**Hand-over after customer visit: tool holder for quick change lathe posts**

The customer sells accessories for lathes of 250 to 380 mm swing to repair shops and training centres. Their users lose minutes at each tool change to packing the tool up to centre height. They want a quick change turning and facing tool holder: the tool stays in it, and tool and holder go on and off the post together.

**Fit**
- BXA size post with a wedge lock. The holder needs a vertical female dovetail with 60° flanks, 45.5 ±0.3 mm wide at a floor 10.6 ±0.2 mm deep. The post presses each flank with 5 to 10 kN. Its own corners are blunted by 2 mm.
- The post's top is flat and free. Anything resting on it must reach at least 3 mm past the dovetail floor.
- Square shanks from 1/4 to 3/4 in (6.35 to 19.05 mm), some with sharp corners.

**Use**
- Spindle power up to 2 kW, roughing at 60 m/min, tool tip up to 20 mm beyond the holder.
- Short tools that reach only halfway into the holder must still be held.
- Height adjustable over at least 20 mm, without shims, to within 0.05 mm. The setting must survive vibration and return within 0.05 mm after a swap.
- Underside of the shank no more than 12.5 mm above the holder's base, or large tools won't come down to centre.
- Ordinary hex keys and spanners only.
- Coolant, chips and way oil, indoors.

**Limits**
- Length along the tool: 100 mm at most.
- Reach out from the post's seating faces, largest tool included: 36 mm at most.
- Mass: 0.75 kg at most, for one-handed changes.

**Business**
- 8,000 a year.
- Works cost of 18 euros or less; users buy one holder per tool.
- The maker is a mid-sized machine accessory firm with presses, turning, grinding, sheet metal, milling, broaching and painting. It buys in castings, mouldings, forgings, heat treatment, plating and catalogue hardware.

The designer's answer:

## What the cut and the clamp ask for

At 2 kW and 60 m/min (1 m/s), the cutting force is 2,000 W / 1 m/s = 2 kN, downward. With the tip 20 mm out, it tips the tool about the holder's end with 2 kN × 20 mm = 40 N m.

Clamping loads the holder far more. An M8 screw at 10 N m, oiled, gives about 10 / (0.14 × 0.008) = 9 kN. Four of them try to open the tool slot with 36 kN. That load sizes the body.

## A slot across a dovetail

The tool lies in a slot along the body's length, open at the front. The dovetail crosses the back. Where they pass, only a thin web remains, so most of the clamping load goes through the two full-depth pillars beside the dovetail.

| Question | Chosen | Weighed | Why it loses |
|---|---|---|---|
| Web between slot and dovetail | 2.9 mm | 9 mm | Adds 6.1 × 89 × 44.45 mm of steel, 0.19 kg: 0.80 kg in all. The largest tool reaches 38.7 mm out |
| Clamp screws | Four M8 in two pairs | Six M8 at the same pitch | Body grows to 128 mm |
| Screw size | M8 | M10 | Leaves 1.5 mm of steel in front of the thread; M8 leaves 2.5 mm |
| Height stop | Nut on a stud, resting on the post | Screw in a fixed arm over the post | The arm must stand 20 mm above the body for the travel, so the blank is 45% taller |
| Stud | Stock set screw | Turned stud with a shoulder | Another machined part against the 18 euro aim |

The body is 89 mm long, 44.45 mm high and 29.5 mm thick. Its lower lip is 11 mm, inside the 12.5 mm limit. The slot is 20 mm high, 0.95 mm more than the largest shank, and 16 mm deep. The upper lip is 13.45 mm.

## Screws that suit every shank

The screws stand 9.5 mm from the slot's back wall, the middle of a 3/4 in shank. A 1/2 in shank against the wall still lies under the whole 5.5 mm point. A 1/4 in shank against the wall would miss it, so shanks under 1/2 in go in with a loose strip behind them, 6 mm square and 89 mm long. The 1/4 in shank then lies under the whole point, and the strip stays 0.35 mm below the screws. One strip comes in every box; as a loose accessory it isn't drawn in the model.

The screws sit 19 and 38.5 mm either side of the middle. A tool that reaches halfway in meets two of them. They hold 9 kN × (6 + 25.5) mm = 284 N m about the end, against 40 N m from the cut.

The 30 mm screws have the least thread engaged on the largest shank, where the 4 mm dog and its cone reach up into the lip: 8.4 mm, just over one diameter.

## Roots that must survive 36 kN

The weakest pillar section is 12.8 mm deep and 2 × 21.75 mm wide. Leaving out the web, bending plus tension is 36,000 × 16.6 / (43.5 × 12.8² / 6) + 36,000 / (43.5 × 12.8) = 570 MPa. Normalised C45, at about 305 MPa yield, bends here, and so does 7075 aluminium at about 500 MPa. I take 42CrMo4 hardened to 43 HRC, which yields at about 1,200 MPa.

The roots concentrate that stress, so neither is sharp. The roof's root has a 1.5 mm radius. A fillet at the seat would lift a sharp-cornered shank, so the seat has an undercut of 2.4 mm radius that goes 0.7 mm into seat and wall. It leaves 2.2 mm of web. The flat seat begins 4 mm from the wall. I estimate peaks of 900 to 1,050 MPa, still to be tested.

## Height by one nut, held by another

An M10 × 1 stud stands 40 mm above the body. A 28 mm knurled nut on it rests on the post's top; turning it towards the body raises the tool 1 mm a turn. A step of 0.05 mm is 18°, or 4.4 mm at the rim.

The nut's flat face reaches 5.4 mm past the dovetail floor. It clears the inner clamp screws by 1.5 mm, which leaves little room for a larger nut. Its rim stands 3 mm proud of the body's front, where a thumb finds it.

A lock nut holds the setting through a curved spring washer, which keeps pushing the two nuts apart if the joint settles, though with far less than the lock nut's force. With nut, flattened washer, lock nut and the stud's end chamfer taken off, the travel is 40 − 6 − 0.8 − 8.4 − 1 = 23.8 mm. A 45 mm stud would leave 18.8 mm, too little.

The stud's hole is blind, so the stud can't touch the tool. It is 12 mm deep and leaves a 1.45 mm floor above the slot. The stud goes in 10 mm, on 8.25 mm of full thread below the countersink, and tightens against the thread's run-out. Threadlocker at 10 MPa over π × 10 × 8.25 mm, at 5 mm radius, holds about 13 N m, more than the 10 N m on the lock nut.

## Dovetail

The flanks bear over 3.4 mm of their slope. At 10 kN that is 10,000 / (3.4 × 44.45) = 66 MPa, far below the body's yield of about 1,200 MPa. The tips are blunted to a 38.6 mm mouth. The 1.5 mm round roots clear the post's corners and give the grinding wheel somewhere to run out.

## How each piece is made

| Piece | Material | Process | What it asks of the shape |
|---|---|---|---|
| Body | Alloy steel 42CrMo4, blackened | Milled from sawn flat bar, tapped, dovetail broached, tumbled, hardened, ground | Slot and dovetail open at both ends; round roots; threads cut before hardening |
| Height nut | Free-cutting steel 11SMnPb30, blackened | Turned, knurled and tapped from bar | Bearing face and thread in one chucking |
| Clamp screws, 4 | Alloy steel 42CrMo4, 45H | Bought, ISO 4028 M8 × 30 | Standard dog point, 4 mm key |
| Stud | Alloy steel 42CrMo4, 45H | Bought, DIN 913 M10 × 1 × 50 | Standard length, 5 mm key |
| Spring washer | Spring steel | Bought, DIN 137 A 10 | Standard bore |
| Lock nut | Cold-heading steel C10C, zinc plated | Bought, ISO 8673 M10 × 1 | 16 mm spanner |
| Packing strip, loose in the box | Carbon steel C45, blackened | Sawn from bright key bar, tumbled | Standard 6 mm square |

A cast or forged body saves chips, but its dovetail, seat and threads still need the same machining, and it adds tooling. Bar suits 8,000 a year. Stock dovetail cutters have sharp tips, so a broach forms the round roots. The undercut is ball-milled with the cutter tilted 20° through the slot's mouth. To save cost, only the flanks and back faces are ground; the seat stays as milled.

## Assembly

1. Wash the tapped holes and degrease the stud's.
2. Drive in the stud with threadlocker.
3. Run on the knurled nut, add the washer, then the lock nut.
4. Drive in the four clamp screws from above.
5. Try the holder on a master post, oil and pack with the strip.

## Check against the brief

| Target | Verdict |
|---|---|
| Dovetail 60°, 45.5 wide, 10.6 deep | Met at nominal size |
| 3 mm or more on the post's top | Met, 5.4 mm |
| Shanks 1/4 to 3/4 in | Met from 1/2 in up; those under 1/2 in use the packing strip from the box, and stay open until it has a catch |
| Half-length tools | Met, 284 N m against 40 |
| 2 kN cut, sliding down the post | To be tested; friction is 0.15 × 15 kN = 2.25 kN at the weakest lock, a small margin on oily faces. At 0.1, which oil can give, it is 1.5 kN and the height nut carries the rest; that load on the stud has to be worked out |
| 2 kN cut, tilting on the post | To be tested: 2 kN × 64.5 mm = 129 N m; what the flanks hold at the weakest lock has to be worked out first |
| Body strength | To be tested, with a thicker back wall |
| Travel 20 mm | Met, 23.8 mm |
| Set and return within 0.05 mm; hold under vibration | To be tested; the lock nut may drag the hand-held knurled nut round as it tightens, which would call for spanner flats on it |
| Seat 12.5 mm or lower | Met, 11 mm |
| Length 100 mm | Met, 89 mm |
| Reach 36 mm with tool | Met, 32.7 mm with a sharp-cornered shank |
| Mass 0.75 kg | Met, 0.61 kg, or 0.64 kg with the packing strip |
| Hex keys and spanners | Met: 4 mm key, 16 mm spanner; a cranked ring spanner at low nut settings with a large shank |
| Coolant and chips | To be tested; black oxide relies on its oil film |
| 18 euros | Not costed, and the packing strip has to fit within it too; prices are needed before release; served by bar stock, bought hardware and limited grinding |

Weak spots:
- Under full clamping I estimate that the slot's mouth opens 0.25 mm and the back bows 0.05 mm. The user sets the height after clamping the tool. How the bowed back seats on the post is still to be worked out.
- The roots should start to yield at about 12 N m on all four screws, so the margin over 10 N m is small, and an ordinary hex key can pass it. The back wall must get thicker; the reach leaves 3.3 mm for that.
- A sharp-cornered 3/4 in shank touches the roof's root and stands about 0.1 mm off the wall there.
- With a 3/4 in shank, the clamp screws stand 15.6 mm above the body. At low nut settings the spanner has only the 30 mm between them, where an open-ended one may foul, so the user needs a cranked ring spanner.
- Posts that lock with a piston push on the thin web. I haven't assessed that load, so the holder can't be offered for them yet.
- Nothing clamps the packing strip, so if left in it could creep out of the slot's end into the turning work. It only places the shank: once the screws are tight, the user must push it out endways with the hex key before cutting. That can be forgotten, so the strip needs a catch, which isn't in the model yet.

design.py (build123d, millimetres) builds the pieces and their assembly, and ends with product, the parts list, where each made piece names the folder of its shop programs. Its other words: bodies: what moves as one, the first standing still; joins: how the copies of a body hold; joints: a tree, each at 0 in the pose drawn; after: joints that move first; holds_by: the pair that keeps a setting, or hand, or load; flexible: thin and springy; stops: copies that meet at the end of a range; order: each copy with the way it comes from, and how far; show: about six seconds of the product at work; comes_out: pulls right out; bends: pressed aside as the other moves; part_of: the larger machine; yearly: how many are made in a year; spec: the ratings, loads, sizes and flows of such a product.

FILE: design.py
"""Quick change turning and facing tool holder, size BXA, for shanks of 1/4 to 3/4 in.

It lies on its back: x runs along the tool slot, y from the base up the stud, z from the back to the front.
"""
from math import radians, sqrt, tan

from build123d import *


# Body
LENGTH, HEIGHT, THICK = 89, 44.45, 29.5
EDGE = 0.7  # chamfer on the outer edges
SEAT, SLOT_H, SLOT_DEPTH = 11, 20, 16  # the tool lies on the lower lip, SEAT above the base
WALL = THICK - SLOT_DEPTH  # the slot's back wall
LIP = HEIGHT - SEAT - SLOT_H  # the upper lip, which holds the screws and the stud
SHANK_MIN, SHANK_MAX = 6.35, 19.05  # the screws centre on the largest; those under 1/2 in are packed off the back wall

# The slot's roots are round in place of sharp ones, which would yield under the screws
ROOF_R = 1.5
RELIEF_R, RELIEF_ANGLE = 2.4, 20  # undercut that clears the shank's corner, and its run-out into the seat
RELIEF_OFF = RELIEF_R / sqrt(2)  # its centre, from seat and back wall

# Dovetail to the BXA tool post standard
DOVE_W, DOVE_DEPTH, DOVE_ANGLE = 45.5, 10.6, 60
DOVE_MOUTH = 38.6  # between the blunted tips
ROOT_R = 1.5  # half-round roots, which clear the post's corners and the grinding wheel
DOVE_SLOPE = tan(radians(DOVE_ANGLE))
DOVE_SIDE = [(DOVE_MOUTH / 2, 0), (DOVE_MOUTH / 2, DOVE_DEPTH - (DOVE_W - DOVE_MOUTH) / 2 * DOVE_SLOPE),
             (DOVE_W / 2 - 2 * ROOT_R / DOVE_SLOPE, DOVE_DEPTH - 2 * ROOT_R)]

# Clamp screws, ISO 4028 M8 x 30
SCREW_D, SCREW_PITCH, SCREW_L, SCREW_CSK = 8, 1.25, 30, 9.5
SCREW_XS, SCREW_Z = (-38.5, -19, 19, 38.5), 23
DOG_D, DOG_L, SCREW_KEY = 5.5, 4, 4
SOCKET_DEPTH = 5  # in screws and stud

# Height stud, a flat point set screw DIN 913 M10 x 1 x 50
STUD_D, STUD_PITCH, STUD_L, STUD_Z = 10, 1, 50, 18.5
STUD_KEY, STUD_CHAMFER, STUD_CSK = 5, 1, 10.5
STUD_POINT = 1.5  # chamfer of the flat point
STUD_CORE = STUD_D - STUD_PITCH
HOLE_DEPTH, TAP_DEPTH = 12, 10.5  # flat-bottomed blind hole in the upper lip
FULL_THREAD = TAP_DEPTH - 2 * STUD_PITCH  # less the tap's lead
STUD_IN = FULL_THREAD + STUD_POINT  # tightened against the thread's run-out, with threadlocker
STUD_OUT = STUD_L - STUD_IN
STUD_TOP = HEIGHT + STUD_OUT

# Height nut, with a diamond knurl
KNURL_D, KNURL_H, KNURL_CHAMFER = 28, 6, 0.7
KNURL_TEETH, KNURL_DEPTH, KNURL_ANGLE = 72, 0.4, 30

# Curved spring washer, DIN 137 A for M10
WASHER_D, WASHER_H = 18, 2
WASHER_BORE, WASHER_T = 10.5, 0.8

# Lock nut, ISO 8673 M10 x 1
NUT_AF, NUT_H, NUT_CHAMFER_ANGLE = 16, 8.4, 30

TIP_GAP, KNURL_GAP, NUT_GAP, NUT_TURN = 3, 7, 9, 12
KNURL_Y = HEIGHT + KNURL_GAP
WASHER_Y = KNURL_Y + KNURL_H
NUT_Y = WASHER_Y + NUT_GAP

ON_FLOOR = (Align.CENTER, Align.CENTER, Align.MIN)
CENTRED_X = (Align.CENTER, Align.MIN)


def upright(x, y, z):
    """A place whose z axis points up the stud."""
    return Location((x, y, z), (-90, 0, 0))


def make_body():
    with BuildPart() as body:
        with BuildSketch() as outline:
            Rectangle(LENGTH, HEIGHT, align=CENTRED_X)
            chamfer(outline.vertices(), EDGE)
        extrude(amount=THICK)
        chamfer(body.faces().filter_by(Plane.XY).edges(), EDGE)

        # Tool slot
        with BuildSketch(Plane.YZ) as slot:
            with Locations((SEAT, WALL)):
                Rectangle(SLOT_H, SLOT_DEPTH, align=Align.MIN)
            fillet(slot.vertices().group_by(Axis.Y)[0].sort_by(Axis.X)[-1], ROOF_R)
            with Locations((SEAT + RELIEF_OFF, WALL + RELIEF_OFF)):
                Circle(RELIEF_R)
                Rectangle(2 * RELIEF_R, 2 * RELIEF_R, rotation=-RELIEF_ANGLE, align=CENTRED_X)
        extrude(amount=LENGTH / 2, both=True, mode=Mode.SUBTRACT)

        # Dovetail
        with BuildSketch(Plane.XZ):
            Polygon(*DOVE_SIDE, *[(-x, z) for x, z in reversed(DOVE_SIDE)], align=None)
            with Locations((0, DOVE_DEPTH - ROOT_R)):
                SlotOverall(DOVE_W, 2 * ROOT_R)
        extrude(amount=HEIGHT, dir=(0, 1, 0), mode=Mode.SUBTRACT)

        # Tapped holes in the top face
        with Locations(*[upright(x, HEIGHT, SCREW_Z) for x in SCREW_XS]):
            CounterSinkHole(SCREW_D / 2, SCREW_CSK / 2, LIP, 90)
        with Locations(upright(0, HEIGHT, STUD_Z)):
            CounterSinkHole(STUD_D / 2, STUD_CSK / 2, TAP_DEPTH, 90)
            Hole(STUD_CORE / 2, HOLE_DEPTH)
    return body.part


def hex_socket(key):
    """The room for a hex key, down from z = 0."""
    with BuildPart() as socket:
        with BuildSketch():
            RegularPolygon(key / 2, 6, major_radius=False)
        extrude(amount=-SOCKET_DEPTH)
    return socket.part


def make_clamp_screw():
    shoulder, cone, top = DOG_L - SCREW_L, (SCREW_D - DOG_D) / 2, SCREW_PITCH / 2
    with BuildPart() as screw:
        with BuildSketch(Plane.XZ):
            Polygon((0, 0), (0, -SCREW_L), (DOG_D / 2, -SCREW_L), (DOG_D / 2, shoulder),
                    (SCREW_D / 2, shoulder + cone), (SCREW_D / 2, -top), (SCREW_D / 2 - top, 0), align=None)
        revolve(axis=Axis.Z)
        add(hex_socket(SCREW_KEY), mode=Mode.SUBTRACT)
    return screw.part


def make_stud():
    with BuildPart() as stud:
        Cylinder(STUD_D / 2, STUD_L, align=(Align.CENTER, Align.CENTER, Align.MAX))
        point, top = stud.edges().filter_by(GeomType.CIRCLE).sort_by(Axis.Z)
        chamfer(point, STUD_POINT)
        chamfer(top, STUD_CHAMFER)
        add(hex_socket(STUD_KEY), mode=Mode.SUBTRACT)
    return stud.part


def make_height_nut():
    """The face on z = 0 overhangs the dovetail and lands on the tool post."""
    groove = KNURL_DEPTH * sqrt(2)
    with BuildPart() as nut:
        Cylinder(KNURL_D / 2, KNURL_H, align=ON_FLOOR)
        chamfer(nut.edges().filter_by(GeomType.CIRCLE), KNURL_CHAMFER)
        with Locations(nut.faces().filter_by(Plane.XY)):
            CounterSinkHole(STUD_D / 2, STUD_CSK / 2, KNURL_H, 90)
        for hand in (1, -1):
            with PolarLocations(KNURL_D / 2, KNURL_TEETH), Locations((0, 0, KNURL_H / 2)):
                Box(groove, groove, 2 * KNURL_H, rotation=(hand * KNURL_ANGLE, 0, 45), mode=Mode.SUBTRACT)
    return nut.part


def make_spring_washer():
    """Drawn free; the lock nut presses its bow flat."""
    radius = (WASHER_D / 2) ** 2 / (2 * (WASHER_H - WASHER_T)) + WASHER_H
    with BuildPart() as washer:
        with BuildSketch(Plane.XZ), Locations((0, radius)):
            Circle(radius)
            Circle(radius - WASHER_T, mode=Mode.SUBTRACT)
        extrude(amount=WASHER_D, both=True)
        Cylinder(WASHER_D / 2, WASHER_D, mode=Mode.INTERSECT)
        Hole(WASHER_BORE / 2)
    return washer.part


def make_lock_nut():
    with BuildPart() as nut:
        with BuildSketch():
            hexagon = RegularPolygon(NUT_AF / 2, 6, major_radius=False)
        extrude(amount=NUT_H)
        corner = hexagon.radius
        drop = (corner - NUT_AF / 2) * tan(radians(NUT_CHAMFER_ANGLE))
        with BuildSketch(Plane.XZ):
            Polygon((STUD_D / 2, 0), (NUT_AF / 2, 0), (corner, drop), (corner, NUT_H - drop),
                    (NUT_AF / 2, NUT_H), (STUD_D / 2, NUT_H), align=None)
        revolve(axis=Axis.Z, mode=Mode.INTERSECT)
    return nut.part


if __name__ == "__main__":
    clamp_screw = make_clamp_screw()
    assembly = Compound(children=[
        Location() * make_body(),  # Body-1
        *[upright(x, SEAT + TIP_GAP + SCREW_L, SCREW_Z) * clamp_screw for x in SCREW_XS],  # Clamp screw
        upright(0, STUD_TOP, STUD_Z) * make_stud(),  # Stud-1
        upright(0, KNURL_Y, STUD_Z) * make_height_nut(),  # Height nut-1
        upright(0, WASHER_Y, STUD_Z) * make_spring_washer(),  # Spring washer-1
        upright(0, NUT_Y, STUD_Z) * Rot(Z=NUT_TURN) * make_lock_nut(),  # Lock nut-1
    ])

UP = [0, 1, 0]
SCREWS = {f"clamp {n}": (f"Clamp screw-{n}", x) for n, x in enumerate(SCREW_XS, 1)}
NUT_LOCKED = WASHER_T - NUT_GAP  # the lock nut's travel down to the flattened washer
NUT_AWAY = STUD_TOP + KNURL_H + WASHER_H - NUT_Y  # and up, off the stud and out of the height nut's way
RAISE = 2  # a height setting: two turns lift the tool onto centre
CUTTING_N, CLAMPING_N, TIGHTENING_NM = 2000, 9000, 10  # clamping: each screw, oiled


def turned(travel, pitch=STUD_PITCH):
    """Degrees that move a screw or nut so far up its thread."""
    return 360 * travel / pitch


def clamps_at(gap):
    """All four screws with their points so far above the tool seat."""
    return {joint: turned(gap - TIP_GAP, SCREW_PITCH) for joint in SCREWS}


product = {
    "name": "Quick change turning and facing tool holder, BXA",
    "yearly": 8000,
    "part_of": "quick change tool post of a lathe",
    "pieces": {
        "Body": {"folder": "body", "material": "alloy steel 42CrMo4", "finish": "blackened steel",
                 "threads": [{"male": False, "d": STUD_D, "pitch": STUD_PITCH,
                              "from": [0, HEIGHT, STUD_Z], "to": [0, HEIGHT - FULL_THREAD, STUD_Z]},
                             *[{"male": False, "d": SCREW_D, "pitch": SCREW_PITCH,
                                "from": [x, HEIGHT, SCREW_Z], "to": [x, HEIGHT - LIP, SCREW_Z]} for x in SCREW_XS]]},
        "Stud": {"bought": "flat point socket set screw DIN 913 M10 x 1 x 50, 45H",
                 "material": "alloy steel 42CrMo4", "finish": "blackened steel",
                 "threads": [{"male": True, "d": STUD_D, "pitch": STUD_PITCH,
                              "from": [0, 0, 0], "to": [0, 0, STUD_POINT - STUD_L]}]},
        "Height nut": {"folder": "height_nut", "material": "free-cutting steel 11SMnPb30", "finish": "blackened steel",
                       "threads": [{"male": False, "d": STUD_D, "pitch": STUD_PITCH,
                                    "from": [0, 0, 0], "to": [0, 0, KNURL_H]}]},
        "Clamp screw": {"bought": "dog point socket set screw ISO 4028 M8 x 30, 45H",
                        "material": "alloy steel 42CrMo4", "finish": "blackened steel",
                        "threads": [{"male": True, "d": SCREW_D, "pitch": SCREW_PITCH,
                                     "from": [0, 0, 0], "to": [0, 0, DOG_L - SCREW_L]}]},
        "Spring washer": {"bought": "curved spring washer DIN 137 A 10",
                          "material": "spring steel", "finish": "blackened steel", "flexible": True},
        "Lock nut": {"bought": "fine pitch hexagon nut ISO 8673 M10 x 1, class 6",
                     "material": "cold-heading steel C10C", "finish": "zinc steel",
                     "threads": [{"male": False, "d": STUD_D, "pitch": STUD_PITCH,
                                  "from": [0, 0, 0], "to": [0, 0, NUT_H]}]},
    },
    "joins": [["Stud-1", "Body-1", "glue"]],
    "bodies": {"holder": ["Body-1", "Stud-1"], "height nut": ["Height nut-1"], "washer": ["Spring washer-1"],
               "lock nut": ["Lock nut-1"], **{copy: [copy] for copy, _ in SCREWS.values()}},
    "joints": [
        *[{"name": joint, "type": "screw", "on": "holder", "moves": copy, "at": [x, HEIGHT, SCREW_Z], "axis": UP,
           "pitch": SCREW_PITCH, "range": [clamps_at(0)[joint], clamps_at(HEIGHT - SEAT - DOG_L)[joint]], "comes_out": True}
          for joint, (copy, x) in SCREWS.items()],
        {"name": "lock", "type": "screw", "on": "holder", "moves": "lock nut", "at": [0, NUT_Y, STUD_Z], "axis": UP,
         "pitch": STUD_PITCH, "range": [turned(NUT_LOCKED - KNURL_GAP), turned(NUT_AWAY)], "comes_out": True,
         "after": {"height": turned(-KNURL_GAP)}},
        # The washer lies on the height nut; the lock nut, once run down, presses the two together
        {"name": "height", "type": "screw", "on": "holder", "moves": "height nut", "at": [0, KNURL_Y, STUD_Z], "axis": UP,
         "pitch": STUD_PITCH, "range": [turned(-KNURL_GAP), turned(STUD_TOP - KNURL_Y)], "comes_out": True,
         "after": {"lock": turned(NUT_AWAY)}, "holds_by": ["Spring washer-1", "Height nut-1"]},
        # Loose on the stud; with the holder upright its weight keeps it on the height nut
        {"name": "washer", "type": "turn-slide", "on": "height nut", "moves": "washer", "at": [0, WASHER_Y, STUD_Z],
         "axis": UP, "range": [0, STUD_TOP - WASHER_Y], "comes_out": True, "after": {"lock": turned(NUT_AWAY)}},
    ],
    "stops": [
        *[{"joint": joint, "at": clamps_at(0)[joint], "between": [copy, "Body-1"]} for joint, (copy, _) in SCREWS.items()],
        {"joint": "height", "at": turned(-KNURL_GAP), "between": ["Height nut-1", "Body-1"]},
        {"joint": "lock", "at": turned(NUT_LOCKED - KNURL_GAP), "between": ["Lock nut-1", "Spring washer-1"]},
    ],
    "bends": [["Spring washer-1", "Lock nut-1"]],
    "order": [
        {"put": ["Body-1"]},
        {"put": ["Stud-1"], "from": UP, "travel": HOLE_DEPTH + 5},
        *[{"put": [copy], "from": UP, "travel": STUD_OUT} for copy in ("Height nut-1", "Spring washer-1", "Lock nut-1")],
        {"put": [copy for copy, _ in SCREWS.values()], "from": UP, "travel": SCREW_L + 5},
    ],
    "show": [
        {"move": clamps_at(SHANK_MAX), "seconds": 1.5},
        {"move": clamps_at(SHANK_MIN), "seconds": 1.5},
        {"move": {"height": turned(-RAISE)}, "seconds": 1.5},
        {"move": {"lock": turned(NUT_LOCKED - RAISE)}, "seconds": 2},
    ],
    "spec": {
        "size": [LENGTH, STUD_TOP, STUD_Z + KNURL_D / 2],
        "grams": 610,
        "mates": [["Body-1", "BXA holder"]],
        "work": [{"drive": "clamp 1", "by": "hand", "out": "clamp 1", "travel": SHANK_MAX - SHANK_MIN, "newtons": CLAMPING_N}],
        # The cutting force comes through the shank and leaves by the post; neither is drawn
        "loads": [{"on": "Body-1", "newtons": CUTTING_N, "way": [0, -1, 0], "at": [SCREW_XS[0], SEAT, SCREW_Z]},
                  *[{"joint": joint, "newton_metres": TIGHTENING_NM} for joint in (*SCREWS, "lock")]],
    },
}
